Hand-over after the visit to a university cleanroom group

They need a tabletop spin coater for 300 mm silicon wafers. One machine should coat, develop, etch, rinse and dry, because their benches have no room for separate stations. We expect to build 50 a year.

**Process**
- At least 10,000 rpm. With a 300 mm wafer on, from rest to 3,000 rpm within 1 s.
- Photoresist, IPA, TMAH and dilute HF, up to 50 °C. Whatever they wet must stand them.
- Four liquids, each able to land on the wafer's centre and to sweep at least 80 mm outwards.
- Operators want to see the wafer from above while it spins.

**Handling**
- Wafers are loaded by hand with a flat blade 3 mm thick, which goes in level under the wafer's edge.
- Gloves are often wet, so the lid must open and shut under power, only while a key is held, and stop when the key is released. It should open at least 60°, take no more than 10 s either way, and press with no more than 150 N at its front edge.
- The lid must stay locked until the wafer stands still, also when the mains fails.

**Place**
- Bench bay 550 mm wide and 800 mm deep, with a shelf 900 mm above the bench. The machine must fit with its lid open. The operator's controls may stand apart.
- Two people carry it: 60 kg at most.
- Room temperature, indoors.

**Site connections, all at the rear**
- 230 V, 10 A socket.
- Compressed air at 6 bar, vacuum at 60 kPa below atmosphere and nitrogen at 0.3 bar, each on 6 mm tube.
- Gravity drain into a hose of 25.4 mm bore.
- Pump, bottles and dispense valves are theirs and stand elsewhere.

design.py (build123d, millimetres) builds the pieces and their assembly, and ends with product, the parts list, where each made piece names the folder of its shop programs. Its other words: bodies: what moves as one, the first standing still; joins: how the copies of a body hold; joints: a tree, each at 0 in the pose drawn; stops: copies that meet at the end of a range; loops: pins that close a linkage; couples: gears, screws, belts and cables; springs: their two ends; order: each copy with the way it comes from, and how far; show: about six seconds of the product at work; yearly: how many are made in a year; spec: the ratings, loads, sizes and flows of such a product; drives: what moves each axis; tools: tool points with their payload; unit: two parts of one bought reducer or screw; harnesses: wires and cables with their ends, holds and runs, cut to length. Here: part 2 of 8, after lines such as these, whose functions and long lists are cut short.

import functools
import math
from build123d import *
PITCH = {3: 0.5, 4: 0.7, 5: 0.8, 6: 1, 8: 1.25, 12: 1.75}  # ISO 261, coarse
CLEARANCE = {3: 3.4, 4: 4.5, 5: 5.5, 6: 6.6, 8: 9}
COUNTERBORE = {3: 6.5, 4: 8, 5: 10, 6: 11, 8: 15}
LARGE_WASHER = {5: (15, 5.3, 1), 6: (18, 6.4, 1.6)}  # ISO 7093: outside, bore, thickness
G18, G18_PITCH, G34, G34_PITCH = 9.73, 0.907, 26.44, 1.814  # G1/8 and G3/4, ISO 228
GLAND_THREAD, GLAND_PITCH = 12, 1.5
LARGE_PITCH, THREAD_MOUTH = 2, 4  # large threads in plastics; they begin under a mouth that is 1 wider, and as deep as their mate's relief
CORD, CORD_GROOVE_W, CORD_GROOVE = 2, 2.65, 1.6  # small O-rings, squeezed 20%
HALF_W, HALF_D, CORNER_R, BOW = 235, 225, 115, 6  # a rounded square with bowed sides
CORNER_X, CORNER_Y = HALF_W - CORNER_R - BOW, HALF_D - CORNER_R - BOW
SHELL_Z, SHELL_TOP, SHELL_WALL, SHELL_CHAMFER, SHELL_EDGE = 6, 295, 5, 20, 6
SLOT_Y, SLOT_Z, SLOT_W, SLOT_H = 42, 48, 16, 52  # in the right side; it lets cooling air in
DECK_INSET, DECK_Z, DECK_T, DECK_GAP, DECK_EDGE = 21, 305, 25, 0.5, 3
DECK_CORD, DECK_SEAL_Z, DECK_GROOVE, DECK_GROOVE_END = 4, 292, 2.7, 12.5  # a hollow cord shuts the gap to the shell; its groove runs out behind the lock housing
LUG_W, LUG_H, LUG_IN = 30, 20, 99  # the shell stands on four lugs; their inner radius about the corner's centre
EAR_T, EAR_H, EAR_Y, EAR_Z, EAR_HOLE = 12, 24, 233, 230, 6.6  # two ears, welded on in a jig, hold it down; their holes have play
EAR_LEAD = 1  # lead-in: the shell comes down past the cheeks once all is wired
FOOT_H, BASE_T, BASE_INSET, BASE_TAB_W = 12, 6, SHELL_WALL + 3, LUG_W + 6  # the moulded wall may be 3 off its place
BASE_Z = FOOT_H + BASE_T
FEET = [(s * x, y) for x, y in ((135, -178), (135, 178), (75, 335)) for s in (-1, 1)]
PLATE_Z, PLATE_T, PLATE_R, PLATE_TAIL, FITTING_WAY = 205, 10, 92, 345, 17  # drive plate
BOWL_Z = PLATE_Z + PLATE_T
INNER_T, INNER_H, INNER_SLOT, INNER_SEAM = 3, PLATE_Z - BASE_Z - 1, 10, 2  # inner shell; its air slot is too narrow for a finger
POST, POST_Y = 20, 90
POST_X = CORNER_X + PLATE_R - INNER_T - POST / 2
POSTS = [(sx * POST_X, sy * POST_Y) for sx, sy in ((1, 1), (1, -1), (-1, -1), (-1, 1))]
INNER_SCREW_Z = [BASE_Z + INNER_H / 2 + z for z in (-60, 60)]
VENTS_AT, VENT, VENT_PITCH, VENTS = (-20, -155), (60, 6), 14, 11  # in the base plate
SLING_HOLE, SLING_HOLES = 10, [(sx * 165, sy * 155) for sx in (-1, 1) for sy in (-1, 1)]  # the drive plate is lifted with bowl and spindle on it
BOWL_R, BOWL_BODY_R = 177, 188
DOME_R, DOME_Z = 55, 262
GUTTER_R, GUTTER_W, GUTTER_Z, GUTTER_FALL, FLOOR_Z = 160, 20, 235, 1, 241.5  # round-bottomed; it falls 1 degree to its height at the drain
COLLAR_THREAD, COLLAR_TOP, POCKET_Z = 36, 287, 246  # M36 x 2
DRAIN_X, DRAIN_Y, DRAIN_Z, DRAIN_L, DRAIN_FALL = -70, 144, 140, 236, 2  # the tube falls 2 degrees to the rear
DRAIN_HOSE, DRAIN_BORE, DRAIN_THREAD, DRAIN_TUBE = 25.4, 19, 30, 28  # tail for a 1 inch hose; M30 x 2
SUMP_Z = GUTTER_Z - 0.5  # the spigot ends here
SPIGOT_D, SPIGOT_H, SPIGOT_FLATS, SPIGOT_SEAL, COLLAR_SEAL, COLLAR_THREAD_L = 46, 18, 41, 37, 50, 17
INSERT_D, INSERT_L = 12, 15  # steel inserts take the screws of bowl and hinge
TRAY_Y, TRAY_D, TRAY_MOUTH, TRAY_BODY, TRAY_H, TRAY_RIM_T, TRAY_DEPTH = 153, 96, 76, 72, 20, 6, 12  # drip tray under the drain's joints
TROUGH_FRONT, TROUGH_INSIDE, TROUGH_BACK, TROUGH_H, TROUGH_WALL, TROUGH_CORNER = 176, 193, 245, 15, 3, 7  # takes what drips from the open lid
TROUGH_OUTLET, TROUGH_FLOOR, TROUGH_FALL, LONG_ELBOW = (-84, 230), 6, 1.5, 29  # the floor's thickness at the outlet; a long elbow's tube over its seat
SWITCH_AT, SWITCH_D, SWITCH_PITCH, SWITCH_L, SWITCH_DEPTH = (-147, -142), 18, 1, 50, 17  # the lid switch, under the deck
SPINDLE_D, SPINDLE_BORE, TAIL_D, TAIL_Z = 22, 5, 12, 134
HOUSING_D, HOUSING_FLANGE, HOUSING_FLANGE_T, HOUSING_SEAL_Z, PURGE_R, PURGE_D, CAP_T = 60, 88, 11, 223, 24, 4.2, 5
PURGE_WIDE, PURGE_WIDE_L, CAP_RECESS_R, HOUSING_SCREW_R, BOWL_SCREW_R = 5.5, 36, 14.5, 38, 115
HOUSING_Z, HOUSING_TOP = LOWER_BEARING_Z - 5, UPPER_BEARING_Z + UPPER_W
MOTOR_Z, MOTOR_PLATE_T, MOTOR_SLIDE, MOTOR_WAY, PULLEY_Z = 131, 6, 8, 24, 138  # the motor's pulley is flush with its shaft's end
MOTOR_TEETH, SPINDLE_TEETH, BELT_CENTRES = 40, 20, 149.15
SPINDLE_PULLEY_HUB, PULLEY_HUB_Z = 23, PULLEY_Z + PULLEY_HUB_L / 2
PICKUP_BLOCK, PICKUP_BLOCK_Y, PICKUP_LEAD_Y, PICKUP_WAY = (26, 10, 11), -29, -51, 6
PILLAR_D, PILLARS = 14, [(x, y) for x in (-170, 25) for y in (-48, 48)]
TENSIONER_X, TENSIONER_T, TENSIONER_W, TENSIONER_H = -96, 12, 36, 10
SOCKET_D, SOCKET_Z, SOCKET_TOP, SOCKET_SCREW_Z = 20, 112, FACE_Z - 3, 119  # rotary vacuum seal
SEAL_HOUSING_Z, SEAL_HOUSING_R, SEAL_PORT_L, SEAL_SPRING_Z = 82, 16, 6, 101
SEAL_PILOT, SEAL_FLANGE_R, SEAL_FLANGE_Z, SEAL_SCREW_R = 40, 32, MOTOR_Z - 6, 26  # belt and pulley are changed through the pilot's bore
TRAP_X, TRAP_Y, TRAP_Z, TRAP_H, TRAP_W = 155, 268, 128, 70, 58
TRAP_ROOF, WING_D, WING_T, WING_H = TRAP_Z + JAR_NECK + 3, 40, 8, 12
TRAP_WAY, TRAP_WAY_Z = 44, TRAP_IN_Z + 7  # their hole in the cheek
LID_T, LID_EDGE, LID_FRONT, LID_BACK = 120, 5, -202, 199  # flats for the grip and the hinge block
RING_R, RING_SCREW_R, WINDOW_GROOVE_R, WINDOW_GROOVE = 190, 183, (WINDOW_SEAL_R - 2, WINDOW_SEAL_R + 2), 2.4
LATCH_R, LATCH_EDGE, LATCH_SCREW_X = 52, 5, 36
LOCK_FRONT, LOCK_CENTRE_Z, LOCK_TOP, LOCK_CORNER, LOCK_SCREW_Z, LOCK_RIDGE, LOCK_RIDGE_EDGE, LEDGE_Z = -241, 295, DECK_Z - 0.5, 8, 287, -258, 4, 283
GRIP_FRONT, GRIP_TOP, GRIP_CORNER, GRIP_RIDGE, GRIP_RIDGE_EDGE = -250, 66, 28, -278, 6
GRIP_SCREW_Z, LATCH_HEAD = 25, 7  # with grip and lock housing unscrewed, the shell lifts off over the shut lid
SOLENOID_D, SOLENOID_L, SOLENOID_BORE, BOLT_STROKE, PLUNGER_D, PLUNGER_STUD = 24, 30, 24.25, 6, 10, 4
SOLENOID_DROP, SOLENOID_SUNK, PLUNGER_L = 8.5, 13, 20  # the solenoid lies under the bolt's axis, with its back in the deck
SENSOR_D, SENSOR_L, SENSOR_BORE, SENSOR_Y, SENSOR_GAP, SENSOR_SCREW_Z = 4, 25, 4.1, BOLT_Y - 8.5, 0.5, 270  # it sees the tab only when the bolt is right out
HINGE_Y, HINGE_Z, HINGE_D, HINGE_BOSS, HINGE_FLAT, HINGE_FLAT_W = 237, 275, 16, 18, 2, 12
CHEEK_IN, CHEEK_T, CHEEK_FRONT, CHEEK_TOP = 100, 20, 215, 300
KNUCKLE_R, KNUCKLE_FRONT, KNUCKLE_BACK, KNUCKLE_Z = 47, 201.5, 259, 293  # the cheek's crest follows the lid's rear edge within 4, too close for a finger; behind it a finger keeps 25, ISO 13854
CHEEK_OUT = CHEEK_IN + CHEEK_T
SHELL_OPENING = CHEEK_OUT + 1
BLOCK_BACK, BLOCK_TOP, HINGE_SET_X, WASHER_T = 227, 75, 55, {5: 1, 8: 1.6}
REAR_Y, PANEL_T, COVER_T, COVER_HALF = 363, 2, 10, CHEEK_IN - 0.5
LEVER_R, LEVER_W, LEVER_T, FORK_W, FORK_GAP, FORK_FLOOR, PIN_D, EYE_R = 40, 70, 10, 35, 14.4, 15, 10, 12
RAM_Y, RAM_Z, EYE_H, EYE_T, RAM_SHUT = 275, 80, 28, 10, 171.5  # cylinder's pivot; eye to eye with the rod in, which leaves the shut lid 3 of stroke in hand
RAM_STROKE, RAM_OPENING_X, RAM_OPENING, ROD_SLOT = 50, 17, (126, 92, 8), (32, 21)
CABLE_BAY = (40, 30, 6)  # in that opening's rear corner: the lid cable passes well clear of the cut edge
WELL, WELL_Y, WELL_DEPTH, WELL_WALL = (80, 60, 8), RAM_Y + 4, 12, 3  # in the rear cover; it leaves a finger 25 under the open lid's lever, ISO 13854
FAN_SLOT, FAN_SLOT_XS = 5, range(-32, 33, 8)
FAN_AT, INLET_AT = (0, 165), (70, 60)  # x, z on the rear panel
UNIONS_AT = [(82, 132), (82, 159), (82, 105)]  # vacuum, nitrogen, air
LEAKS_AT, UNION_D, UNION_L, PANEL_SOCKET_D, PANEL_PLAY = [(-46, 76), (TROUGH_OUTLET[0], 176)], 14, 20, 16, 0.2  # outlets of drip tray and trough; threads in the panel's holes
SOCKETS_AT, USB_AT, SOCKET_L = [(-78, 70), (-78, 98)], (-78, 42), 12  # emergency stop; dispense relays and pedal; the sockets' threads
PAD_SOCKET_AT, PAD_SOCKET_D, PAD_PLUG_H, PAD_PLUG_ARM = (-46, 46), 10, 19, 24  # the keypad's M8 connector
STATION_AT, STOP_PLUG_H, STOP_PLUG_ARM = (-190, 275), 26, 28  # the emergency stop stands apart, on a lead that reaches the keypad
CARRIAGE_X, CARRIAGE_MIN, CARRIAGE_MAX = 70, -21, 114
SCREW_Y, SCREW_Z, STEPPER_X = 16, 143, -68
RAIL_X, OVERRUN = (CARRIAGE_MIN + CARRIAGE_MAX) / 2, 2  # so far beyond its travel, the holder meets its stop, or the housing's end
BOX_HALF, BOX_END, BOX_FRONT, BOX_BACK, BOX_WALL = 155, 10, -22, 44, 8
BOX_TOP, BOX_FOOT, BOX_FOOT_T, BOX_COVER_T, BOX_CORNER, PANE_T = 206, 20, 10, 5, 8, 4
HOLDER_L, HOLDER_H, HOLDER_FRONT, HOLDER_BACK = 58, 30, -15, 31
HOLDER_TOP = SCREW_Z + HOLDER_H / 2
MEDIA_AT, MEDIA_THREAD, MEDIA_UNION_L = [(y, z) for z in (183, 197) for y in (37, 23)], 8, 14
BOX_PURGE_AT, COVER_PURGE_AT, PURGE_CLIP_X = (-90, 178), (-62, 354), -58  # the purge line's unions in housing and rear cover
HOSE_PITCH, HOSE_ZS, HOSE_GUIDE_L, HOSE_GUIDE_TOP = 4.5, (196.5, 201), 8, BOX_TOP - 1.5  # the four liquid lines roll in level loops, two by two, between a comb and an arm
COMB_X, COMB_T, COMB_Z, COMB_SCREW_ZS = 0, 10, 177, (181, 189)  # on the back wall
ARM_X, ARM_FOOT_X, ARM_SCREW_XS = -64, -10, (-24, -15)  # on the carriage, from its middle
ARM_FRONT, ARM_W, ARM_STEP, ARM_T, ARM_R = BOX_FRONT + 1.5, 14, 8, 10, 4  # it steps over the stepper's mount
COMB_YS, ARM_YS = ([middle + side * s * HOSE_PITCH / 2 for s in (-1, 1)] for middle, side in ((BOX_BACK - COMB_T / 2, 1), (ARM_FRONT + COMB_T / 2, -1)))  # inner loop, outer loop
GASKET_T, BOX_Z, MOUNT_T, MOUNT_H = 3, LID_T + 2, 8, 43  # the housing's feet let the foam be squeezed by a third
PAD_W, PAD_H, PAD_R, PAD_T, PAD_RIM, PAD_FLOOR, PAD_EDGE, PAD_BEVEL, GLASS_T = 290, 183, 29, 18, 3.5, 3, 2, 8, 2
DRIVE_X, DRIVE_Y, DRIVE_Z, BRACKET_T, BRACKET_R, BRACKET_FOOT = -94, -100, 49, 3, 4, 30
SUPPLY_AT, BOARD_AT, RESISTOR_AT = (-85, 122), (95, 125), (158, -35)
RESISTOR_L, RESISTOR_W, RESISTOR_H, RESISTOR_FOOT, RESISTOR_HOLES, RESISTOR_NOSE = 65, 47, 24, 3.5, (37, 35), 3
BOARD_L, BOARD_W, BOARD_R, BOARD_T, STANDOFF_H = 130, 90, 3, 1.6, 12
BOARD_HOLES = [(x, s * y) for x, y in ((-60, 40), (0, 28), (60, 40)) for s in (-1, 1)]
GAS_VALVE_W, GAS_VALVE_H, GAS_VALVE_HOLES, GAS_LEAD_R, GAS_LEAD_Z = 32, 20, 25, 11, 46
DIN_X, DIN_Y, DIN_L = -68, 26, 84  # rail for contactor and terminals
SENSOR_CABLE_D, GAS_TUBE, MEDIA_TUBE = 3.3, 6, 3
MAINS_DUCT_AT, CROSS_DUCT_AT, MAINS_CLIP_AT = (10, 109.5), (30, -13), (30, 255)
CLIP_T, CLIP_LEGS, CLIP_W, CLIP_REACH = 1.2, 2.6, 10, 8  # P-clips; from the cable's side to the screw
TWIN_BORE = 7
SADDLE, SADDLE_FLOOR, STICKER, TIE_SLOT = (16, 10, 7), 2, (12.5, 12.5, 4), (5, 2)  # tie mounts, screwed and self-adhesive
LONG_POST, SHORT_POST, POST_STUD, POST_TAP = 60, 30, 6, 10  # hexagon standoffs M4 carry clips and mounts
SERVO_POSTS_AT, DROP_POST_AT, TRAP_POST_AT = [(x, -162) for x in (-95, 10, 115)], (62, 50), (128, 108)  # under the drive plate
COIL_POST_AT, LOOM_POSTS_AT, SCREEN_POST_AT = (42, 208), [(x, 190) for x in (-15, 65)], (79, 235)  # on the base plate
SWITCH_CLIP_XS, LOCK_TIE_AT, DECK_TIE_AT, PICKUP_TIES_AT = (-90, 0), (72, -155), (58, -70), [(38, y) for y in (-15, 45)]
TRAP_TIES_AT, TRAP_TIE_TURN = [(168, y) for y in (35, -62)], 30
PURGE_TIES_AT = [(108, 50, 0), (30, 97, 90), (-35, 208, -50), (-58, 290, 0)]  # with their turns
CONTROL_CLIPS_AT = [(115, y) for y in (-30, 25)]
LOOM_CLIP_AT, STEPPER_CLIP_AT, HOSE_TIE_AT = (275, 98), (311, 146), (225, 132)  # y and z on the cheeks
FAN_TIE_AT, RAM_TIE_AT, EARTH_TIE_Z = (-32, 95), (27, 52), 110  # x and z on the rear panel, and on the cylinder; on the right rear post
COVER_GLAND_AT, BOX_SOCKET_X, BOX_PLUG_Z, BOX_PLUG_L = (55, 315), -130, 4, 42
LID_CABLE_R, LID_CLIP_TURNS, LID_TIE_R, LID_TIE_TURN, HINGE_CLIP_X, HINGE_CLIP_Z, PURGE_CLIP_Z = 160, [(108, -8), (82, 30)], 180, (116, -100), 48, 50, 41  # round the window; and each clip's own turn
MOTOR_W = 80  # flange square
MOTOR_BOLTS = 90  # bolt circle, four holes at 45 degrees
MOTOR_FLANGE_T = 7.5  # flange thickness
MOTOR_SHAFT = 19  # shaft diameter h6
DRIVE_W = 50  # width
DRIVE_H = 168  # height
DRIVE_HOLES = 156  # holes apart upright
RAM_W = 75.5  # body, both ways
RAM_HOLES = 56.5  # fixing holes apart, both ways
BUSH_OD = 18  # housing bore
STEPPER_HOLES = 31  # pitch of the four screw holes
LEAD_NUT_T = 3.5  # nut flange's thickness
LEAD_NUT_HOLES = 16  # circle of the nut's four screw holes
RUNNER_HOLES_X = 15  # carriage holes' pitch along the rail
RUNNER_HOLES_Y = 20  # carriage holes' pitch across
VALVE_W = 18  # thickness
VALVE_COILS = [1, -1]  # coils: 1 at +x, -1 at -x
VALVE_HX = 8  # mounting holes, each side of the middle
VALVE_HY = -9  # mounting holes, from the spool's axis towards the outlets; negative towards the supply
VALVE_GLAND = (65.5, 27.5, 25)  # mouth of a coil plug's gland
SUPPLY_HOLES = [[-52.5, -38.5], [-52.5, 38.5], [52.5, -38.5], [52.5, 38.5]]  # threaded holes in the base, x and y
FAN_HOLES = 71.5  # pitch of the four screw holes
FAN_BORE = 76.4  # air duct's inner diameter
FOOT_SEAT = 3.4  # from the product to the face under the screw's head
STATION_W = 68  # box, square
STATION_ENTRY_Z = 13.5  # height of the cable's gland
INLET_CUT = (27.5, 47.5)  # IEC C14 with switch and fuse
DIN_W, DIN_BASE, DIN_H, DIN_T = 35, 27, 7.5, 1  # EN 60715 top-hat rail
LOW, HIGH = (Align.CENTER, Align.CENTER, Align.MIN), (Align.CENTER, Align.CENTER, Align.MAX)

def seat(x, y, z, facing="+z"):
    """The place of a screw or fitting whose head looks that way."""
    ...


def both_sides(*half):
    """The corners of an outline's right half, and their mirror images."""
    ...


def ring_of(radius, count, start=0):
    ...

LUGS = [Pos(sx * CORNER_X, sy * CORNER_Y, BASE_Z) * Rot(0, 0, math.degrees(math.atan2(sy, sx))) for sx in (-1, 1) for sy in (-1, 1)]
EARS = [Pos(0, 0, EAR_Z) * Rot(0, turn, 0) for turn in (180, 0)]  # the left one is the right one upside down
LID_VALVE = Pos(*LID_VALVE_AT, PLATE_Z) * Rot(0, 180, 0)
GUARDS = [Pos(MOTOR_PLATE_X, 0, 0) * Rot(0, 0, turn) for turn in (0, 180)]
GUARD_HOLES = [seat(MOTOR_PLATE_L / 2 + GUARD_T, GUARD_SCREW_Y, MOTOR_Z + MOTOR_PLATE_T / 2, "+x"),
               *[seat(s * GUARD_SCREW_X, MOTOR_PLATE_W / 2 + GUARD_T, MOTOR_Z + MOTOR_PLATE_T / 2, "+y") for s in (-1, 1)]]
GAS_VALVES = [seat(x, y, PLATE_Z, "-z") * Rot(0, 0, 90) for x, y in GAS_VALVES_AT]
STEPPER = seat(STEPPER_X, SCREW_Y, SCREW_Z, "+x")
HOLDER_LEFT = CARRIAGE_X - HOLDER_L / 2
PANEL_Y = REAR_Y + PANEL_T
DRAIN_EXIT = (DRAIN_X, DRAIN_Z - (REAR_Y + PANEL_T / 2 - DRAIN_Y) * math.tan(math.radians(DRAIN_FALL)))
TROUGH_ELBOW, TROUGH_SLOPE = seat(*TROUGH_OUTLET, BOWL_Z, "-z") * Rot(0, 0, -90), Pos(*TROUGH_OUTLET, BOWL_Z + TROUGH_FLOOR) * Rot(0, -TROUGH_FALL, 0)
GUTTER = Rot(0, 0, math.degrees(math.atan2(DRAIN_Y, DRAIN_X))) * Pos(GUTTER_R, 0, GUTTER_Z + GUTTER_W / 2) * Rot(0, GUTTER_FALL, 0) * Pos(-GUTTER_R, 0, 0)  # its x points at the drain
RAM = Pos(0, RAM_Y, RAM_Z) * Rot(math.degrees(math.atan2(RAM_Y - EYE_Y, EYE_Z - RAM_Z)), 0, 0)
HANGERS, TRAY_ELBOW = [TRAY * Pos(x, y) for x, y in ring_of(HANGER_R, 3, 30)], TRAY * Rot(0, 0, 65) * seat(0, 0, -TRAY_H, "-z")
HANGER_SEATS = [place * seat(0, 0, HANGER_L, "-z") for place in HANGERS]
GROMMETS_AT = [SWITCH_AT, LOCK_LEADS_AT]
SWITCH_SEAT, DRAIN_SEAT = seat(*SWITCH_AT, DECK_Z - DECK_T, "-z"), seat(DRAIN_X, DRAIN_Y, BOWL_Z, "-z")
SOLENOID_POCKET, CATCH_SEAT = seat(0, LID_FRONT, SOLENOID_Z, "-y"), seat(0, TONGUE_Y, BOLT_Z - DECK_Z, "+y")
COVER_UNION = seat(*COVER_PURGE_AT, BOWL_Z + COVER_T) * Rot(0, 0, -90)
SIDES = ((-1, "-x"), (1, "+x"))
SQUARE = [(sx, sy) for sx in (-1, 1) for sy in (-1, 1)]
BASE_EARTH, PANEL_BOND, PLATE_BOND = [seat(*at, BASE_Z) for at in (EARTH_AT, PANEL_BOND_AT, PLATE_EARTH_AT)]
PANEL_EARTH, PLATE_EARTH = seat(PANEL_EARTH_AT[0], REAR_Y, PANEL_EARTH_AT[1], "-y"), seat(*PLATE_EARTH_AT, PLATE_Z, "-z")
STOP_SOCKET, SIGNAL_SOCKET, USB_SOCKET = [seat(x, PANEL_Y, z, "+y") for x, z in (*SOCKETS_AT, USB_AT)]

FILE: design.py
PAD_SOCKET = seat(PAD_SOCKET_AT[0], PANEL_Y, PAD_SOCKET_AT[1], "+y")
PAD_PLUG = PAD_SOCKET * Pos(0, 0, -3.5) * Rot(0, 0, 30)  # its cable slants down to the bench
STOP_PLUG, STATION = STOP_SOCKET * Pos(0, 0, 4.5) * Rot(0, 0, 180), Pos(*STATION_AT)
STATION_GLAND = seat(0, STATION_W / 2, STATION_ENTRY_Z, "+y")
GAS_LEAD = seat(-GAS_LEAD_R, 0, GAS_LEAD_Z, "-x")
COIL_GLANDS = [Pos(side * VALVE_GLAND[0], *VALVE_GLAND[1:]) for side in VALVE_COILS]  # opens, shuts
COMB_HOLES, ARM_HOLES = ([seat(x + HOSE_GUIDE_L, y, z, "+x") for z in HOSE_ZS for y in ys] for x, ys in ((COMB_X, COMB_YS), (CARRIAGE_X + ARM_X, ARM_YS)))
*SERVO_POSTS, DROP_POST, TRAP_POST = UPPER_POSTS = [seat(*at, PLATE_Z, "-z") for at in (*SERVO_POSTS_AT, DROP_POST_AT, TRAP_POST_AT)]
COIL_POST, *LOOM_POSTS, SCREEN_POST = LOWER_POSTS = [seat(*at, BASE_Z) for at in (COIL_POST_AT, *LOOM_POSTS_AT, SCREEN_POST_AT)]
CABLE_POSTS = {"Long cable post": (LONG_POST, [*SERVO_POSTS, DROP_POST, COIL_POST]), "Short cable post": (SHORT_POST, [TRAP_POST, *LOOM_POSTS, SCREEN_POST])}


def on_posts(bore, posts, height, turn):
    """P-clips whose screws go into these posts."""
    return bore, [post * Pos(0, 0, height) * Rot(0, 0, turn) * Pos(-bore / 2 - CLIP_REACH, 0) for post in posts]


CLIPS = {  # bore, and seats; the cable runs along their y
    "Mains clip": (6, [seat(*MAINS_CLIP_AT, BASE_Z)]),
    "Plate clip": (5, [seat(x, SWITCH_AT[1], PLATE_Z, "-z") * Rot(0, 0, -90) for x in SWITCH_CLIP_XS]),
    "Motor clip": on_posts(TWIN_BORE, SERVO_POSTS, LONG_POST, 90),  # twins: the encoder cable lies on the other side of the screw
    "Loom clip": (10, [seat(-CHEEK_IN, *LOOM_CLIP_AT, "+x")]),
    "Cheek clip": (6, [seat(CHEEK_IN, *STEPPER_CLIP_AT, "-x") * Rot(0, 0, 90)]),
    "Screen clip": on_posts(6, [SCREEN_POST], SHORT_POST, 180),
    "Control clip": (7, [seat(*at, BASE_Z) * Rot(0, 0, 180) for at in CONTROL_CLIPS_AT]),
    # on the lid
    "Lid clip": (6, [*[Rot(0, 0, angle) * Pos(LID_CABLE_R, 0, LID_T) * Rot(0, 0, turn) for angle, turn in LID_CLIP_TURNS], seat(HINGE_CLIP_X, BLOCK_BACK, HINGE_CLIP_Z, "+y")]),
    "Purge clip": (MEDIA_TUBE, [seat(PURGE_CLIP_X, BLOCK_BACK, PURGE_CLIP_Z, "+y")]),
}
METAL_CLIPS = ("Screen clip", "Control clip")  # they earth a cable's braid, which is folded back over its jacket
CLIP_SCREWS = {name: [place * Pos(bore / 2 + CLIP_REACH, 0, CLIP_LEGS) for place in places] for name, (bore, places) in CLIPS.items()}
TIE_MOUNTS = {  # their seats, by what they hold; it runs along their y
    "Upper tie mount": {
        "lock tie": seat(*LOCK_TIE_AT, PLATE_Z, "-z"), "deck tie": seat(*DECK_TIE_AT, PLATE_Z, "-z"), "drop tie": DROP_POST * Pos(0, 0, LONG_POST),
        **{f"pickup tie {k}": seat(*at, MOTOR_Z, "-z") for k, at in enumerate(PICKUP_TIES_AT, 1)},
        "trap tie 1": TRAP_POST * Pos(0, 0, SHORT_POST) * Rot(0, 0, -TRAP_TIE_TURN), **{f"trap tie {k}": seat(*at, PLATE_Z, "-z") for k, at in enumerate(TRAP_TIES_AT, 2)},
        **{f"purge tie {k}": seat(x, y, PLATE_Z, "-z") * Rot(0, 0, turn) for k, (x, y, turn) in enumerate(PURGE_TIES_AT, 1)},
    },
    "Lower tie mount": {
        **{f"loom tie {k}": post * Pos(0, 0, SHORT_POST) * Rot(0, 0, 90) for k, post in enumerate(LOOM_POSTS, 1)}, "coil tie": COIL_POST * Pos(0, 0, LONG_POST) * Rot(0, 0, 90),
    },
    "Cheek tie mount": {"hose tie": seat(CHEEK_IN, *HOSE_TIE_AT, "-x")},
    "Adhesive tie mount": {
        "fan tie": seat(FAN_TIE_AT[0], REAR_Y, FAN_TIE_AT[1], "-y") * Rot(0, 0, 90), "cylinder tie": RAM * seat(RAM_TIE_AT[0], 0.3 - RAM_W / 2, RAM_TIE_AT[1], "-y"),
        "earth tie": seat(POST_X, POST_Y + POST / 2, EARTH_TIE_Z, "+y"),
    },
    # on the lid
    "Lid tie mount": {"lid tie": Rot(0, 0, LID_TIE_TURN[0]) * Pos(LID_TIE_R, 0, LID_T) * Rot(0, 0, LID_TIE_TURN[1])},
}
TIE_SCREWS = {name: [place * Pos(0, 0, SADDLE_FLOOR) for place in places.values()] for name, places in TIE_MOUNTS.items()}

# Screws: standard, thread, length, and their seats in the frame of their module. Those on motor, pulleys, tensioner and spindle housing are set with thread locker.
CAP, BUTTON, SUNK, GRUB = "ISO4762", "ISO7380", "ISO10642", "ISO4026"
SCREWS = {
    "Foot screw": (BUTTON, 5, 10, [seat(x, y, FOOT_H - FOOT_SEAT, "-z") for x, y in FEET]),
    "Post screw": (CAP, 8, 20, [seat(x, y, FOOT_H, "-z") for x, y in POSTS]),
    "Plate screw": (CAP, 8, 25, [seat(x, y, BOWL_Z) for x, y in POSTS]),
    "Inner shell screw": (BUTTON, 4, 10, [seat(s * (CORNER_X + PLATE_R), y, z, way) for s, way in SIDES for y in (-POST_Y, POST_Y) for z in INNER_SCREW_Z]),
    "Shell screw": (CAP, 5, 25, [ear * seat(CHEEK_OUT + EAR_T + LARGE_WASHER[5][2], EAR_Y, 0, "+x") for ear in EARS]),
    "Bowl screw": (CAP, 8, 25, [seat(x, y, PLATE_Z, "-z") for x, y in ring_of(BOWL_SCREW_R, 4, 45)]),
    "Housing screw": (CAP, 6, 20, [seat(x, y, PLATE_Z - HOUSING_FLANGE_T, "-z") for x, y in ring_of(HOUSING_SCREW_R, 4, 45)]),
    "Bearing cap screw": (SUNK, 4, 12, [seat(x, y, HOUSING_TOP + CAP_T) for x, y in ring_of(PURGE_R, 3, 60)]),
    "Pillar screw": (CAP, 5, 16, [seat(x, y, BOWL_Z - 5.5) for x, y in PILLARS]),
    "Motor plate screw": (CAP, 5, 16, [seat(x, y, MOTOR_Z, "-z") for x, y in PILLARS]),
    "Motor screw": (CAP, 5, 20, [seat(x - BELT_CENTRES, y, MOTOR_Z - MOTOR_FLANGE_T, "-z") for x, y in ring_of(MOTOR_BOLTS / 2, 4, 45)]),
    "Tensioner screw": (CAP, 4, 16, [seat(TENSIONER_X, s * TENSIONER_W / 3, MOTOR_Z - TENSIONER_H, "-z") for s in (-1, 1)]),
    "Jack screw": (CAP, 5, 25, [seat(MOTOR_W / 2 - BELT_CENTRES + 25, 0, MOTOR_Z - TENSIONER_H / 2, "+x")]),  # its tip is on the motor's flange
    "Guard screw": (BUTTON, 3, 8, [guard * hole for guard in GUARDS for hole in GUARD_HOLES]),
    "Motor pulley screw": (GRUB, 5, 10, [seat(-BELT_CENTRES - MOTOR_SHAFT / 2 - 10, 0, PULLEY_HUB_Z, "-x")]),
    "Spindle pulley screw": (GRUB, 4, 6, [seat(0.5 - TAIL_D / 2 - 6, 0, PULLEY_HUB_Z, "-x")]),
    "Flag screw": (CAP, 3, 5, [seat(0, s * SPINDLE_PULLEY_HUB / 2, PULLEY_HUB_Z, way) for s, way in ((-1, "-y"), (1, "+y"))]),
    "Pickup block screw": (CAP, 3, 16, [seat(x, PICKUP_BLOCK_Y, MOTOR_Z + MOTOR_PLATE_T + PICKUP_BLOCK[2]) for x in (-8, 8)]),
    "Seal housing screw": (CAP, 4, 12, [seat(x, y, SEAL_FLANGE_Z, "-z") for x, y in ring_of(SEAL_SCREW_R, 3, 60)]),
    "Socket screw": (CAP, 3, 8, [seat(SEAL_HOUSING_R, 0, SOCKET_SCREW_Z, "+x")]),
    "Trap screw": (CAP, 5, 35, [seat(CHEEK_IN, TRAP_Y + y, TRAP_ROOF + 4, "-x") for y in (-20, 20)]),
    "Tray screw": (CAP, 4, 16, [place * seat(0, 0, -TRAY_RIM_T, "-z") for place in HANGERS]),
    "Bolt sensor screw": (GRUB, 4, 10, [seat(0, SENSOR_Y + SENSOR_D / 2 + 10, SENSOR_SCREW_Z, "+y")]),
    "Lock housing screw": (CAP, 6, 50, [seat(s * LATCH_SCREW_X, LOCK_FRONT + LATCH_HEAD, LOCK_SCREW_Z, "-y") for s in (-1, 1)]),
    "Cheek foot screw": (CAP, 8, 30, [seat(s * (CHEEK_IN + CHEEK_T / 2), y, FOOT_H, "-z") for s in (-1, 1) for y in (245, 335)]),
    "Cheek side screw": (CAP, 5, 25, [seat(s * (CHEEK_OUT - 6), y, PLATE_Z + PLATE_T / 2, way) for s, way in SIDES for y in (255, 315)]),
    "Cylinder foot screw": (CAP, 8, 25, [seat(0, RAM_Y + y, FOOT_H, "-z") for y in (-14, 14)]),
    "Rear cover screw": (BUTTON, 5, 20, [seat(x, y, BOWL_Z + COVER_T) for x in (-90, 90) for y in (270, 334)]),
    "Trough screw": (BUTTON, 5, 25, [seat(x, TROUGH_FRONT + 8, BOWL_Z + TROUGH_H) for x in (-88, 88)]),
    "Rear panel screw": (BUTTON, 4, 12, [seat(s * (CHEEK_IN + CHEEK_T / 2), PANEL_Y, z, "+y") for s in (-1, 1) for z in (35, 122, 209)]),
    "Fan screw": (BUTTON, 4, 12, [seat(FAN_AT[0] + x, PANEL_Y, FAN_AT[1] + z, "+y") for x in (-FAN_HOLES / 2, FAN_HOLES / 2) for z in (-FAN_HOLES / 2, FAN_HOLES / 2)]),
    "Bracket screw": (CAP, 4, 8, [seat(DRIVE_X - 20, DRIVE_Y + y, BASE_Z + BRACKET_T) for y in (-45, 45)]),
    "Servo drive screw": (CAP, 4, 12, [seat(DRIVE_X + 3, DRIVE_Y + s * DRIVE_HOLES / 2, DRIVE_Z, "+x") for s in (-1, 1)]),
    "Supply screw": (CAP, 3, 8, [seat(SUPPLY_AT[0] + x, SUPPLY_AT[1] + y, FOOT_H, "-z") for x, y in SUPPLY_HOLES]),
    "Standoff screw": (CAP, 3, 10, [seat(BOARD_AT[0] + x, BOARD_AT[1] + y, FOOT_H, "-z") for x, y in BOARD_HOLES]),
    "Board screw": (CAP, 3, 8, [seat(BOARD_AT[0] + x, BOARD_AT[1] + y, BASE_Z + STANDOFF_H + BOARD_T) for x, y in BOARD_HOLES]),
    "Valve screw": (CAP, 3, 25, [*[valve * Pos(0, s * GAS_VALVE_HOLES / 2, GAS_VALVE_H) for valve in GAS_VALVES for s in (-1, 1)],
                                 *[LID_VALVE * Pos(s * VALVE_HX, VALVE_HY, VALVE_W) for s in (-1, 1)]]),
    "Mains rail screw": (BUTTON, 4, 8, [seat(DIN_X + x, DIN_Y, BASE_Z + DIN_T) for x in (-25, 25)]),
    "Earth stud": (BUTTON, 4, 20, [stud * seat(0, 0, -t, "-z") for stud, t in ((BASE_EARTH, BASE_T), (PANEL_EARTH, PANEL_T), (PANEL_BOND, BASE_T), (PLATE_BOND, BASE_T))]),
    "Plate earth stud": (BUTTON, 4, 20, [PLATE_EARTH * seat(0, 0, -PLATE_T, "-z")]),
    "Resistor screw": (CAP, 4, 10, [seat(RESISTOR_AT[0] + sx * RESISTOR_HOLES[0] / 2, RESISTOR_AT[1] + sy * RESISTOR_HOLES[1] / 2, BASE_Z + RESISTOR_FOOT) for sx, sy in SQUARE]),
    "Mains clip screw": (BUTTON, 4, 8, CLIP_SCREWS["Mains clip"]),
    "Plate clip screw": (BUTTON, 4, 10, CLIP_SCREWS["Plate clip"]),
    "Motor clip screw": (BUTTON, 4, 10, CLIP_SCREWS["Motor clip"]),
    "Cheek clip screw": (BUTTON, 4, 12, CLIP_SCREWS["Loom clip"] + CLIP_SCREWS["Cheek clip"] + TIE_SCREWS["Cheek tie mount"]),
    "Screen clip screw": (BUTTON, 4, 8, CLIP_SCREWS["Screen clip"]),
    "Control clip screw": (BUTTON, 4, 8, CLIP_SCREWS["Control clip"]),
    "Upper tie screw": (BUTTON, 4, 8, TIE_SCREWS["Upper tie mount"]),
    "Lower tie screw": (BUTTON, 4, 8, TIE_SCREWS["Lower tie mount"]),
    # on the cylinder
    "Cylinder eye screw": (CAP, 8, 20, [seat(sx * RAM_HOLES / 2, sy * RAM_HOLES / 2, EYE_H - EYE_T, "-z") for sx in (-1, 1) for sy in (-1, 1)]),
    # on the lid
    "Window screw": (CAP, 5, 30, [seat(x, y, LID_T - 5.5) for x, y in ring_of(RING_SCREW_R, 12, 15)]),
    "Grip screw": (CAP, 6, 55, [seat(s * LATCH_SCREW_X, GRIP_FRONT + LATCH_HEAD, GRIP_SCREW_Z, "-y") for s in (-1, 1)]),

    "Hinge screw": (CAP, 8, 45, [seat(x, BLOCK_BACK + WASHER_T[8], z, "+y") for x in (-75, 75) for z in (22, 60)]),
    "Lever screw": (CAP, 8, 50, [seat(x, BLOCK_BACK + LEVER_T, z, "+y") for x in (-26, 26) for z in (26, 60)]),
    "Hinge set screw": (GRUB, 5, 12, [seat(x, HINGE_Y + HINGE_BOSS, HINGE_Z - DECK_Z, "+y") for x in (-HINGE_SET_X, HINGE_SET_X)]),
    "Lid clip screw": (BUTTON, 4, 12, CLIP_SCREWS["Lid clip"] + CLIP_SCREWS["Purge clip"] + TIE_SCREWS["Lid tie mount"]),
    "Comb screw": (CAP, 3, 16, [seat(COMB_X + HOSE_GUIDE_L / 2, BOX_BACK - COMB_T, z, "-y") for z in COMB_SCREW_ZS]),
    "Arm screw": (CAP, 3, 25, [seat(CARRIAGE_X + x, HOLDER_FRONT + 4, HOLDER_TOP + ARM_STEP + ARM_T) for x in ARM_SCREW_XS]),
    "Dispenser screw": (CAP, 5, 20, [seat(s * (BOX_HALF + 14), y, LID_T + BOX_FOOT_T) for s in (-1, 1) for y in (-10, 30)]),
    "Dispenser cover screw": (BUTTON, 4, 16, [*[seat(x, BOX_BACK + BOX_WALL / 2, BOX_TOP + BOX_COVER_T) for x in (-135, -45, 45, 135)],
                                              *[seat(s * (BOX_HALF - BOX_END / 2), BOX_FRONT + 16, BOX_TOP + BOX_COVER_T) for s in (-1, 1)]]),
    "Pane screw": (BUTTON, 4, 12, [seat(s * (BOX_HALF - BOX_END / 2), BOX_FRONT - PANE_T, z, "-y") for s in (-1, 1) for z in (140, 185)]),
    "Rail screw": (CAP, 3, 12, [seat(RAIL_X + x, BOX_BACK + BOX_WALL, SCREW_Z, "+y") for x in (-75, -25, 25, 75)]),
    "Stepper screw": (CAP, 3, 12, [STEPPER * Pos(sx * STEPPER_HOLES / 2, sy * STEPPER_HOLES / 2, MOUNT_T) for sx in (-1, 1) for sy in (-1, 1)]),
    "Mount screw": (CAP, 4, 16, [seat(STEPPER_X + MOUNT_T / 2, BOX_BACK + BOX_WALL, SCREW_Z + z, "+y") for z in (-9, 9)]),
    "Holder screw": (CAP, 3, 10, [seat(CARRIAGE_X + sx * RUNNER_HOLES_X / 2, HOLDER_BACK - 7, SCREW_Z + sz * RUNNER_HOLES_Y / 2, "-y") for sx in (-1, 1) for sz in (-1, 1)]),
    "Lead nut screw": (CAP, 3, 10, [seat(HOLDER_LEFT - LEAD_NUT_T, SCREW_Y, SCREW_Z + s * LEAD_NUT_HOLES / 2, "-x") for s in (-1, 1)]),
    # in the keypad
    "Stand screw": (BUTTON, 4, 12, [seat(x, y, PAD_FLOOR - PAD_T) for x in (-52, 52) for y in (-25, 25)]),
}
LID_INSERTS = [seat(p.position.X, LID_BACK, p.position.Z, "+y") for name in ("Hinge screw", "Lever screw") for p in SCREWS[name][3]]
CAP_HEAD = {3: (5.5, 2.5), 4: (7, 3), 5: (8.5, 4), 6: (10, 5), 8: (13, 6)}  # head, key
SMALL_KEY = {3: 2, 4: 2.5, 5: 3, 6: 4}


# ======== Features that many pieces share ========


def plan(inset):
    """The shell's outline from above, drawn in by inset."""
    r = CORNER_R - inset
    a, b = (2 * math.atan(BOW / c) for c in (CORNER_Y, CORNER_X))
    side = (CORNER_X + r * math.cos(a), CORNER_Y + r * math.sin(a))
    end = (CORNER_X + r * math.sin(b), CORNER_Y + r * math.cos(b))
    tip = (CORNER_X + r * math.sqrt(0.5), CORNER_Y + r * math.sqrt(0.5))
    with BuildSketch() as outline:
        with BuildLine():
            for s in (-1, 1):
                ThreePointArc((s * side[0], -side[1]), (s * (HALF_W - inset), 0), (s * side[0], side[1]))
                ThreePointArc((-end[0], s * end[1]), (0, s * (HALF_D - inset)), (end[0], s * end[1]))
                for t in (-1, 1):
                    ThreePointArc(*[(s * x, t * y) for x, y in (side, tip, end)])
        make_face()
    return outline.sketch


def contour(*corners):
    """A polygon; a third number rounds that corner."""
    with BuildSketch() as shape:
        with BuildLine():
            Polyline(*[c[:2] for c in corners], close=True)
        make_face()
        for c in corners:
            if len(c) == 3:
                fillet(shape.vertices().sort_by_distance((*c[:2], 0))[0], c[2])
    return shape.sketch


def turned(*corners):
    """A contour of (r, z), revolved about z."""
    section = contour(*corners)
    with BuildPart() as body:
        with BuildSketch(Plane.XZ):
            add(section)
        revolve(axis=Axis.Z)
    return body.part


def block(xs, ys, zs, mode=Mode.ADD):
    with Locations((sum(xs) / 2, sum(ys) / 2, sum(zs) / 2)):
        Box(*(abs(b - a) for a, b in (xs, ys, zs)), mode=mode)


def drill(places, d, depth):
    with Locations(*places):
        Cylinder(d / 2, depth, align=HIGH, mode=Mode.SUBTRACT)


def step_drill(place, d, depth):
    """One part of a stepped hole, which ends in the drill's point of 118 degrees."""
    add(place * turned((0, 0), (d / 2, 0), (d / 2, -depth), (0, -depth - 0.3 * d)), mode=Mode.SUBTRACT)


def groove(radii, zs):
    add(turned((radii[0], zs[0]), (radii[1], zs[0]), (radii[1], zs[1]), (radii[0], zs[1])), mode=Mode.SUBTRACT)


def face_groove(ring, z, way):
    """Groove for a small O-ring of that bore, sunk from the face at z."""
    middle = (ring + CORD) / 2
    groove((middle - CORD_GROOVE_W / 2, middle + CORD_GROOVE_W / 2), sorted((z, z + way * CORD_GROOVE)))


def male_thread(d, pitch, tip, shoulder, lead=None):
    """Corners (r, z) of a turned thread, from the chamfer at its tip (45 degrees, or so long a lead) to the relief at its shoulder."""
    way, deep, relief = math.copysign(1, shoulder - tip), round(0.75 * pitch, 1), round(4 * pitch) / 2
    return [(d / 2 - deep, tip), (d / 2, tip + way * (lead or deep)), (d / 2, shoulder - way * relief), (d / 2 - deep, shoulder - way * relief), (d / 2 - deep, shoulder)]


def tap_drill(d, pitch=None):
    return round(d - (pitch or PITCH[d]) + 0.01, 1)


def tap(places, d, depth, pitch=None):
    """A tapped hole; its drill goes two pitches further."""
    drill(places, d, depth)
    drill(places, tap_drill(d, pitch), depth + math.ceil(2 * (pitch or PITCH[d])))


def tap_for(*names, at=Location(), past=2):
    """Tapped holes for these screws, so far past their tips."""
    for name in names:
        _, d, length, places = SCREWS[name]
        tap([at * p for p in places], d, length + past)


def clear_for(*names, sunk=0):
    """Clearance holes for these screws, with a countersink, or a counterbore so deep."""
    for name in names:
        standard, d, length, places = SCREWS[name]
        drill(places, CLEARANCE[d], length)
        with Locations(*places):
            if sunk:
                Cylinder(COUNTERBORE[d] / 2, sunk, align=LOW, mode=Mode.SUBTRACT)
            if standard == SUNK:
                Cone(d / 2, 1.12 * d, 0.62 * d, align=HIGH, mode=Mode.SUBTRACT)


def magnet_seat(face, d):
    """A counterbore that takes the head of a screw-in magnet or tag flush, and its thread."""
    drill([face], COUNTERBORE[d], d)
    tap([face], d, 3 * d + 2)


def track(path, width):
    """What a cutter of that diameter sweeps along an open path."""
    return Face(path.offset_2d(width / 2))


def hexagon(flats, z, height):
    with BuildPart() as prism:
        with BuildSketch(Plane.XY.offset(z)):
            RegularPolygon(flats / 2, 6, major_radius=False)
        extrude(amount=height)
    return prism.part


def half_round(radius, centre, flat):
    """A half circle, with straight sides up or down to the flat."""
    way = math.copysign(1, centre - flat)
    with BuildSketch() as shape:
        with BuildLine():
            Polyline((-radius, centre), (-radius, flat), (radius, flat), (radius, centre))
            ThreePointArc((radius, centre), (0, centre + way * radius), (-radius, centre))
        make_face()
    return shape.sketch


# ======== Shells and frame ========


def shell_form(bottom):
    """The shell's outside, from that height up."""
    with BuildPart() as form:
        extrude(Pos(0, 0, bottom) * plan(0), SHELL_TOP - bottom, dir=(0, 0, 1))
        chamfer(form.edges().group_by(Axis.Z)[-1], SHELL_CHAMFER)
        fillet(form.edges().filter_by(Plane.XY).group_by(Axis.Z)[1], SHELL_EDGE)
    return form.part


def make_outer_shell():
    with BuildPart() as room:
        extrude(plan(SHELL_WALL), SHELL_TOP - SHELL_WALL, dir=(0, 0, 1))
        chamfer(room.edges().group_by(Axis.Z)[-1], SHELL_CHAMFER - 3)
    with BuildPart() as shell:
        add(shell_form(SHELL_Z))
        add(room.part, mode=Mode.SUBTRACT)
        extrude(plan(DECK_INSET - DECK_GAP), DECK_Z, dir=(0, 0, 1), mode=Mode.SUBTRACT)
        extrude(Plane.XZ * half_round(LATCH_R + DECK_GAP, LOCK_CENTRE_Z, DECK_Z), HALF_W, dir=(0, -1, 0), mode=Mode.SUBTRACT)
        with BuildSketch(Plane.YZ):
            with Locations((SLOT_Y, SLOT_Z)):
                SlotOverall(SLOT_H, SLOT_W, rotation=90)
        extrude(amount=HALF_W + 1, mode=Mode.SUBTRACT)
        block((-SHELL_OPENING, SHELL_OPENING), (0, HALF_W), (0, DECK_Z), Mode.SUBTRACT)  # it lifts off past the rear housing
    return shell.part


def make_shell_lug():  # about the centre of the shell's corner
    with BuildPart() as lug:
        with BuildSketch():
            Circle(CORNER_R - SHELL_WALL)
            with Locations((LUG_IN, 0)):
                Rectangle(CORNER_R, LUG_W, align=(Align.MIN, Align.CENTER), mode=Mode.INTERSECT)
        extrude(amount=LUG_H)
    return lug.part


def make_shell_ear():  # on the shell's back, against a cheek
    outside = plan(0)
    with BuildPart() as ear:
        block((CHEEK_OUT, CHEEK_OUT + EAR_T), (CHEEK_FRONT - 5, EAR_Y + EAR_H / 2), (-EAR_H / 2, EAR_H / 2))
        extrude(outside, EAR_H, both=True, mode=Mode.SUBTRACT)
        chamfer(ear.edges().filter_by(Plane.XY), EAR_LEAD)
        drill([seat(CHEEK_OUT + EAR_T, EAR_Y, 0, "+x")], EAR_HOLE, EAR_T)
    return ear.part


def make_inner_shell():  # one half; its end turns back to the cheek, so that no finger gets in
    x, y, t = CORNER_X + PLATE_R, CORNER_Y + PLATE_R, INNER_T
    outside = [(x, -y, PLATE_R), (x, y, PLATE_R), (CHEEK_IN, y, t), (CHEEK_IN, CHEEK_FRONT - 1)]
    inside = [(CHEEK_IN - t, CHEEK_FRONT - 1), (CHEEK_IN - t, y - t, 2 * t), (x - t, y - t, PLATE_R - t), (x - t, t - y, PLATE_R - t)]
    section = contour((INNER_SEAM / 2, -y), *outside, *inside, (INNER_SEAM / 2, t - y))
    with BuildPart() as shell:
        extrude(section, INNER_H, dir=(0, 0, 1))
        with BuildSketch(Plane.YZ):
            with Locations((SLOT_Y, SLOT_Z - BASE_Z + 4)):
                SlotOverall(SLOT_H, INNER_SLOT, rotation=90)
        extrude(amount=HALF_W, mode=Mode.SUBTRACT)
        drill([Pos(0, 0, -BASE_Z) * p for p in SCREWS["Inner shell screw"][3]], CLEARANCE[4], INNER_T)
    return shell.part


def make_base_plate():  # it ends at the inner shell, so what gets between the shells falls out below, and can't gather by the mains parts
    reach = plan(BASE_INSET)
    tail = contour(*both_sides((CHEEK_IN, 0), (CHEEK_IN, CHEEK_FRONT, 2), (CHEEK_OUT, CHEEK_FRONT, 2), (CHEEK_OUT, PANEL_Y, 2)))
    with BuildPart() as plate:
        with BuildSketch(Plane.XY.offset(FOOT_H)):
            with Locations(*[Pos(0, 0, -BASE_Z) * lug for lug in LUGS]):
                Rectangle(CORNER_R, BASE_TAB_W, align=(Align.MIN, Align.CENTER))  # tabs for the outer shell's lugs
            add(reach, mode=Mode.INTERSECT)
            RectangleRounded(2 * (CORNER_X + PLATE_R), 2 * (CORNER_Y + PLATE_R), PLATE_R)
            add(tail)
            with Locations(VENTS_AT):
                with GridLocations(VENT_PITCH, 1, VENTS, 1):
                    SlotOverall(*VENT, rotation=90, mode=Mode.SUBTRACT)  # cooling air comes in under the servo drive
        extrude(amount=BASE_T)
        clear_for("Post screw", "Cheek foot screw", "Cylinder foot screw", "Supply screw", "Standoff screw")
        tap_for("Foot screw", "Bracket screw", "Mains rail screw", "Earth stud", "Resistor screw", "Mains clip screw", "Control clip screw", "Lower tie screw")
        tap(LOWER_POSTS, 4, BASE_T)
    return plate.part


def make_post():
    length = PLATE_Z - BASE_Z
    with BuildPart() as post:
        Box(POST, POST, length, align=LOW)
        tap([seat(0, 0, 0, "-z"), seat(0, 0, length)], 8, 18)
        tap([seat(POST / 2, 0, z - BASE_Z, "+x") for z in INNER_SCREW_Z], 4, 10)
    return post.part


def make_drive_plate():
    with BuildPart() as plate:
        with BuildSketch(Plane.XY.offset(PLATE_Z)):
            RectangleRounded(2 * (CORNER_X + PLATE_R), 2 * (CORNER_Y + PLATE_R), PLATE_R)
            RectangleRounded(2 * CHEEK_IN, PLATE_TAIL, 3, align=(Align.CENTER, Align.MIN))  # ties the hinge's cheeks to the bowl
            Circle(HOUSING_D / 2, mode=Mode.SUBTRACT)  # H7, centres the spindle
            with Locations((DRAIN_X, DRAIN_Y)):
                Circle(SPIGOT_D / 2 + 2, mode=Mode.SUBTRACT)
            with Locations(TROUGH_OUTLET):
                Circle(FITTING_WAY / 2, mode=Mode.SUBTRACT)
            with Locations((RAM_OPENING_X, RAM_Y)):
                RectangleRounded(*RAM_OPENING, mode=Mode.SUBTRACT)  # the cylinder swings here, with its check valve
            with Locations((RAM_OPENING_X + (RAM_OPENING[0] - CABLE_BAY[0]) / 2, COVER_GLAND_AT[1])):
                RectangleRounded(*CABLE_BAY, mode=Mode.SUBTRACT)
        extrude(amount=PLATE_T)
        drill([seat(x, y, BOWL_Z) for x, y in (*GROMMETS_AT, *SLING_HOLES)], SLING_HOLE, PLATE_T)
        clear_for("Plate screw", "Bowl screw")
        clear_for("Pillar screw", sunk=6)
        tap_for("Cheek side screw")
        tap_for("Housing screw", "Rear cover screw", "Trough screw", "Valve screw", "Plate clip screw", "Upper tie screw", "Plate earth stud", past=PLATE_T)
        tap(HANGER_SEATS + UPPER_POSTS, 4, PLATE_T)
    return plate.part


def cheek_section():
    chin, over = KNUCKLE_Z + 4, HINGE_Z + 2 * KNUCKLE_R
    wall = contour((CHEEK_FRONT, BASE_Z), (REAR_Y, BASE_Z), (REAR_Y, CHEEK_TOP, 15), (KNUCKLE_BACK, KNUCKLE_Z, 6), (KNUCKLE_BACK, DECK_Z),
                   (KNUCKLE_FRONT, DECK_Z), (KNUCKLE_FRONT, chin, 3), (CHEEK_FRONT, chin - CHEEK_FRONT + KNUCKLE_FRONT, 10))
    with BuildSketch() as section:
        with Locations((HINGE_Y, HINGE_Z)):
            Circle(KNUCKLE_R)
        with Locations((KNUCKLE_FRONT, DECK_Z)):
            Rectangle(KNUCKLE_BACK - KNUCKLE_FRONT, KNUCKLE_R, align=Align.MIN, mode=Mode.INTERSECT)
        add(wall)
        fillet(section.vertices().sort_by_distance((KNUCKLE_BACK, over, 0))[0], 3)
    return section.sketch


def cheek(side):
    section = cheek_section()
    with BuildPart() as wall:
        extrude(Plane.YZ.offset(side * CHEEK_IN) * section, CHEEK_T, dir=(side, 0, 0))
        drill([seat(CHEEK_OUT, HINGE_Y, HINGE_Z, "+x")], BUSH_OD, 2 * CHEEK_OUT)
        clear_for("Cheek side screw", sunk=6)
        tap_for("Cheek foot screw", "Rear panel screw", "Cheek clip screw", "Shell screw")
        if side > 0:
            drill([seat(CHEEK_OUT, TRAP_Y, TRAP_WAY_Z, "+x")], TRAP_WAY, CHEEK_T)
            clear_for("Trap screw")
    return wall.part


def make_left_cheek():
    return cheek(-1)


def make_right_cheek():
    return cheek(1)


def make_rear_cover():
    top = Plane.XY.offset(BOWL_Z + COVER_T)
    with BuildPart() as cover:
        block((-COVER_HALF, COVER_HALF), (TROUGH_BACK + 0.5, REAR_Y), (BOWL_Z, BOWL_Z + COVER_T))
        for wall, mode in ((WELL_WALL, Mode.ADD), (0, Mode.SUBTRACT)):
            with BuildSketch(top):
                with Locations((0, WELL_Y)):
                    RectangleRounded(WELL[0] + 2 * wall, WELL[1] + 2 * wall, WELL[2] + wall)
            extrude(amount=-WELL_DEPTH - wall, mode=mode)
        with BuildSketch(top):
            with Locations((0, RAM_Y)):
                SlotOverall(*ROD_SLOT, rotation=90)  # piston rod; no finger passes beside it
            with Locations(COVER_GLAND_AT):
                Circle(GLAND_THREAD / 2)  # M12 x 1.5, for the dispenser's cable
        extrude(amount=-WELL_DEPTH - WELL_WALL, mode=Mode.SUBTRACT)
        drill([COVER_UNION], MEDIA_THREAD, COVER_T)  # M8
        clear_for("Rear cover screw")
    return cover.part


def trough_room():
    """The trough's inside, from above."""
    with BuildSketch() as room:
        with Locations((0, TROUGH_INSIDE)):
            RectangleRounded(2 * (COVER_HALF - TROUGH_WALL), TROUGH_BACK - TROUGH_WALL - TROUGH_INSIDE, TROUGH_CORNER, align=(Align.CENTER, Align.MIN))
    return room.sketch


def make_drip_trough():  # it reaches from under the deck to behind the hinge, and its floor falls to the outlet
    inside = trough_room()
    with BuildPart() as room:
        extrude(inside, BOWL_Z + TROUGH_H)
        split(bisect_by=Plane(TROUGH_SLOPE))
    with BuildPart() as trough:
        with BuildSketch(Plane.XY.offset(BOWL_Z)):
            with Locations((0, TROUGH_FRONT)):
                Rectangle(2 * COVER_HALF, TROUGH_BACK - TROUGH_FRONT, align=(Align.CENTER, Align.MIN))
            Circle(BOWL_BODY_R + 2, mode=Mode.SUBTRACT)
        extrude(amount=TROUGH_H)
        add(room.part, mode=Mode.SUBTRACT)
        drill([TROUGH_ELBOW], G18, TROUGH_H)
        clear_for("Trough screw")
    return trough.part


def make_rear_panel():
    with BuildPart() as panel:
        with BuildSketch(Plane.XZ.offset(-PANEL_Y)):
            with Locations((0, BASE_Z + 0.5)):
                RectangleRounded(2 * CHEEK_OUT, BOWL_Z + COVER_T - BASE_Z - 0.5, 3, align=(Align.CENTER, Align.MIN))
            with Locations(DRAIN_EXIT):
                Circle(DRAIN_TUBE / 2 + 0.3, mode=Mode.SUBTRACT)
            with Locations(INLET_AT):
                Rectangle(*INLET_CUT, mode=Mode.SUBTRACT)
            with Locations(*UNIONS_AT, *LEAKS_AT):
                Circle((UNION_D + PANEL_PLAY) / 2, mode=Mode.SUBTRACT)
            with Locations(*SOCKETS_AT, USB_AT):
                Circle((PANEL_SOCKET_D + PANEL_PLAY) / 2, mode=Mode.SUBTRACT)
            with Locations(PAD_SOCKET_AT):
                Circle((PAD_SOCKET_D + PANEL_PLAY) / 2, mode=Mode.SUBTRACT)
            for x in FAN_SLOT_XS:  # fan guard
                with Locations((FAN_AT[0] + x, FAN_AT[1])):
                    SlotOverall(round(2 * math.sqrt((FAN_BORE / 2) ** 2 - x * x)), FAN_SLOT, rotation=90, mode=Mode.SUBTRACT)
        extrude(amount=PANEL_T)
        clear_for("Rear panel screw", "Fan screw", "Earth stud")
    return panel.part


def make_drive_bracket():
    t, toe, top = BRACKET_T, DRIVE_X - BRACKET_FOOT, DRIVE_Z + DRIVE_W / 2
    section = contour((toe, BASE_Z), (DRIVE_X, BASE_Z, BRACKET_R + t), (DRIVE_X, top), (DRIVE_X - t, top), (DRIVE_X - t, BASE_Z + t, BRACKET_R), (toe, BASE_Z + t))
    with BuildPart() as bracket:
        extrude(Plane.XZ.offset(-DRIVE_Y) * section, DRIVE_H / 2, both=True)
        clear_for("Bracket screw", "Servo drive screw")
    return bracket.part


def make_control_board():
    with BuildPart() as board:
        with BuildSketch():
            RectangleRounded(BOARD_L, BOARD_W, BOARD_R)
            with Locations(*BOARD_HOLES):
                Circle(1.6, mode=Mode.SUBTRACT)
        extrude(amount=BOARD_T)
    return board.part


# ======== Bowl, lock and trap ========


def bowl_section():
    """The basin, as r and z: its floor falls from the dome and from the wall to the gutter."""
    return contour((0, DOME_Z), (DOME_R, DOME_Z), (GUTTER_R, FLOOR_Z), (BOWL_R, FLOOR_Z + 2, 6), (BOWL_R, DECK_Z - 1), (BOWL_R + 1, DECK_Z), (BOWL_R + 1, DECK_Z + 2), (0, DECK_Z + 2))


def round_the_deck(inset):
    """The shell's outline at the deck seal's height, from one side of the lock housing round to the other."""
    outline = plan(inset).wire() - Solid.make_box(2 * LATCH_R + 1, HALF_D, 2, Plane((-LATCH_R - 0.5, -HALF_D, -1)))
    return Pos(0, 0, DECK_SEAL_Z) * Wire(outline.edges())


def deck_groove_path():
    return round_the_deck(DECK_INSET + DECK_GROOVE - DECK_GROOVE_END)


def make_bowl():
    basin, pocket, thread_r, seal_groove = bowl_section(), HOUSING_D / 2, COLLAR_THREAD / 2, track(deck_groove_path(), 2 * DECK_GROOVE_END)
    with BuildPart() as bowl:
        extrude(Pos(0, 0, DECK_Z - DECK_T) * plan(DECK_INSET), DECK_T, dir=(0, 0, 1))
        fillet(bowl.edges().group_by(Axis.Z)[-1], DECK_EDGE)
        block((-CORNER_X, CORNER_X), (-HALF_D, LID_FRONT), (BOWL_Z, DECK_Z), Mode.SUBTRACT)  # flat for the lock housing
        extrude(seal_groove, DECK_CORD / 2, both=True, mode=Mode.SUBTRACT)
        with Locations((0, 0, BOWL_Z)):
            Cylinder(BOWL_BODY_R, DECK_Z - DECK_T - BOWL_Z, align=LOW)
        revolve(Plane.XZ * basin, mode=Mode.SUBTRACT)
        add(turned((0, BOWL_Z), (pocket + 1, BOWL_Z), (pocket, BOWL_Z + 2), (pocket, POCKET_Z), (thread_r, POCKET_Z), (thread_r, DOME_Z - THREAD_MOUTH),
                   (thread_r + 0.5, DOME_Z - THREAD_MOUTH), (thread_r + 0.5, DOME_Z), (0, DOME_Z)), mode=Mode.SUBTRACT)
        with Locations(GUTTER):
            Torus(GUTTER_R, GUTTER_W / 2, mode=Mode.SUBTRACT)
        drill([DRAIN_SEAT], DRAIN_THREAD, DOME_Z - BOWL_Z)
        drill([DRAIN_SEAT], DRAIN_THREAD + 1, THREAD_MOUTH)
        drill([seat(DRAIN_X, DRAIN_Y, DOME_Z)], DRAIN_THREAD + 1, DOME_Z - SUMP_Z)
        tap([SWITCH_SEAT], SWITCH_D, SWITCH_DEPTH + 2, SWITCH_PITCH)  # lid switch
        tap([place * Pos(0, 0, -PLATE_T) for place in SCREWS["Bowl screw"][3]], INSERT_D, INSERT_L + 3)
        tap_for("Lock housing screw")
        step_drill(SOLENOID_POCKET, SOLENOID_BORE, SOLENOID_SUNK)
    return bowl.part
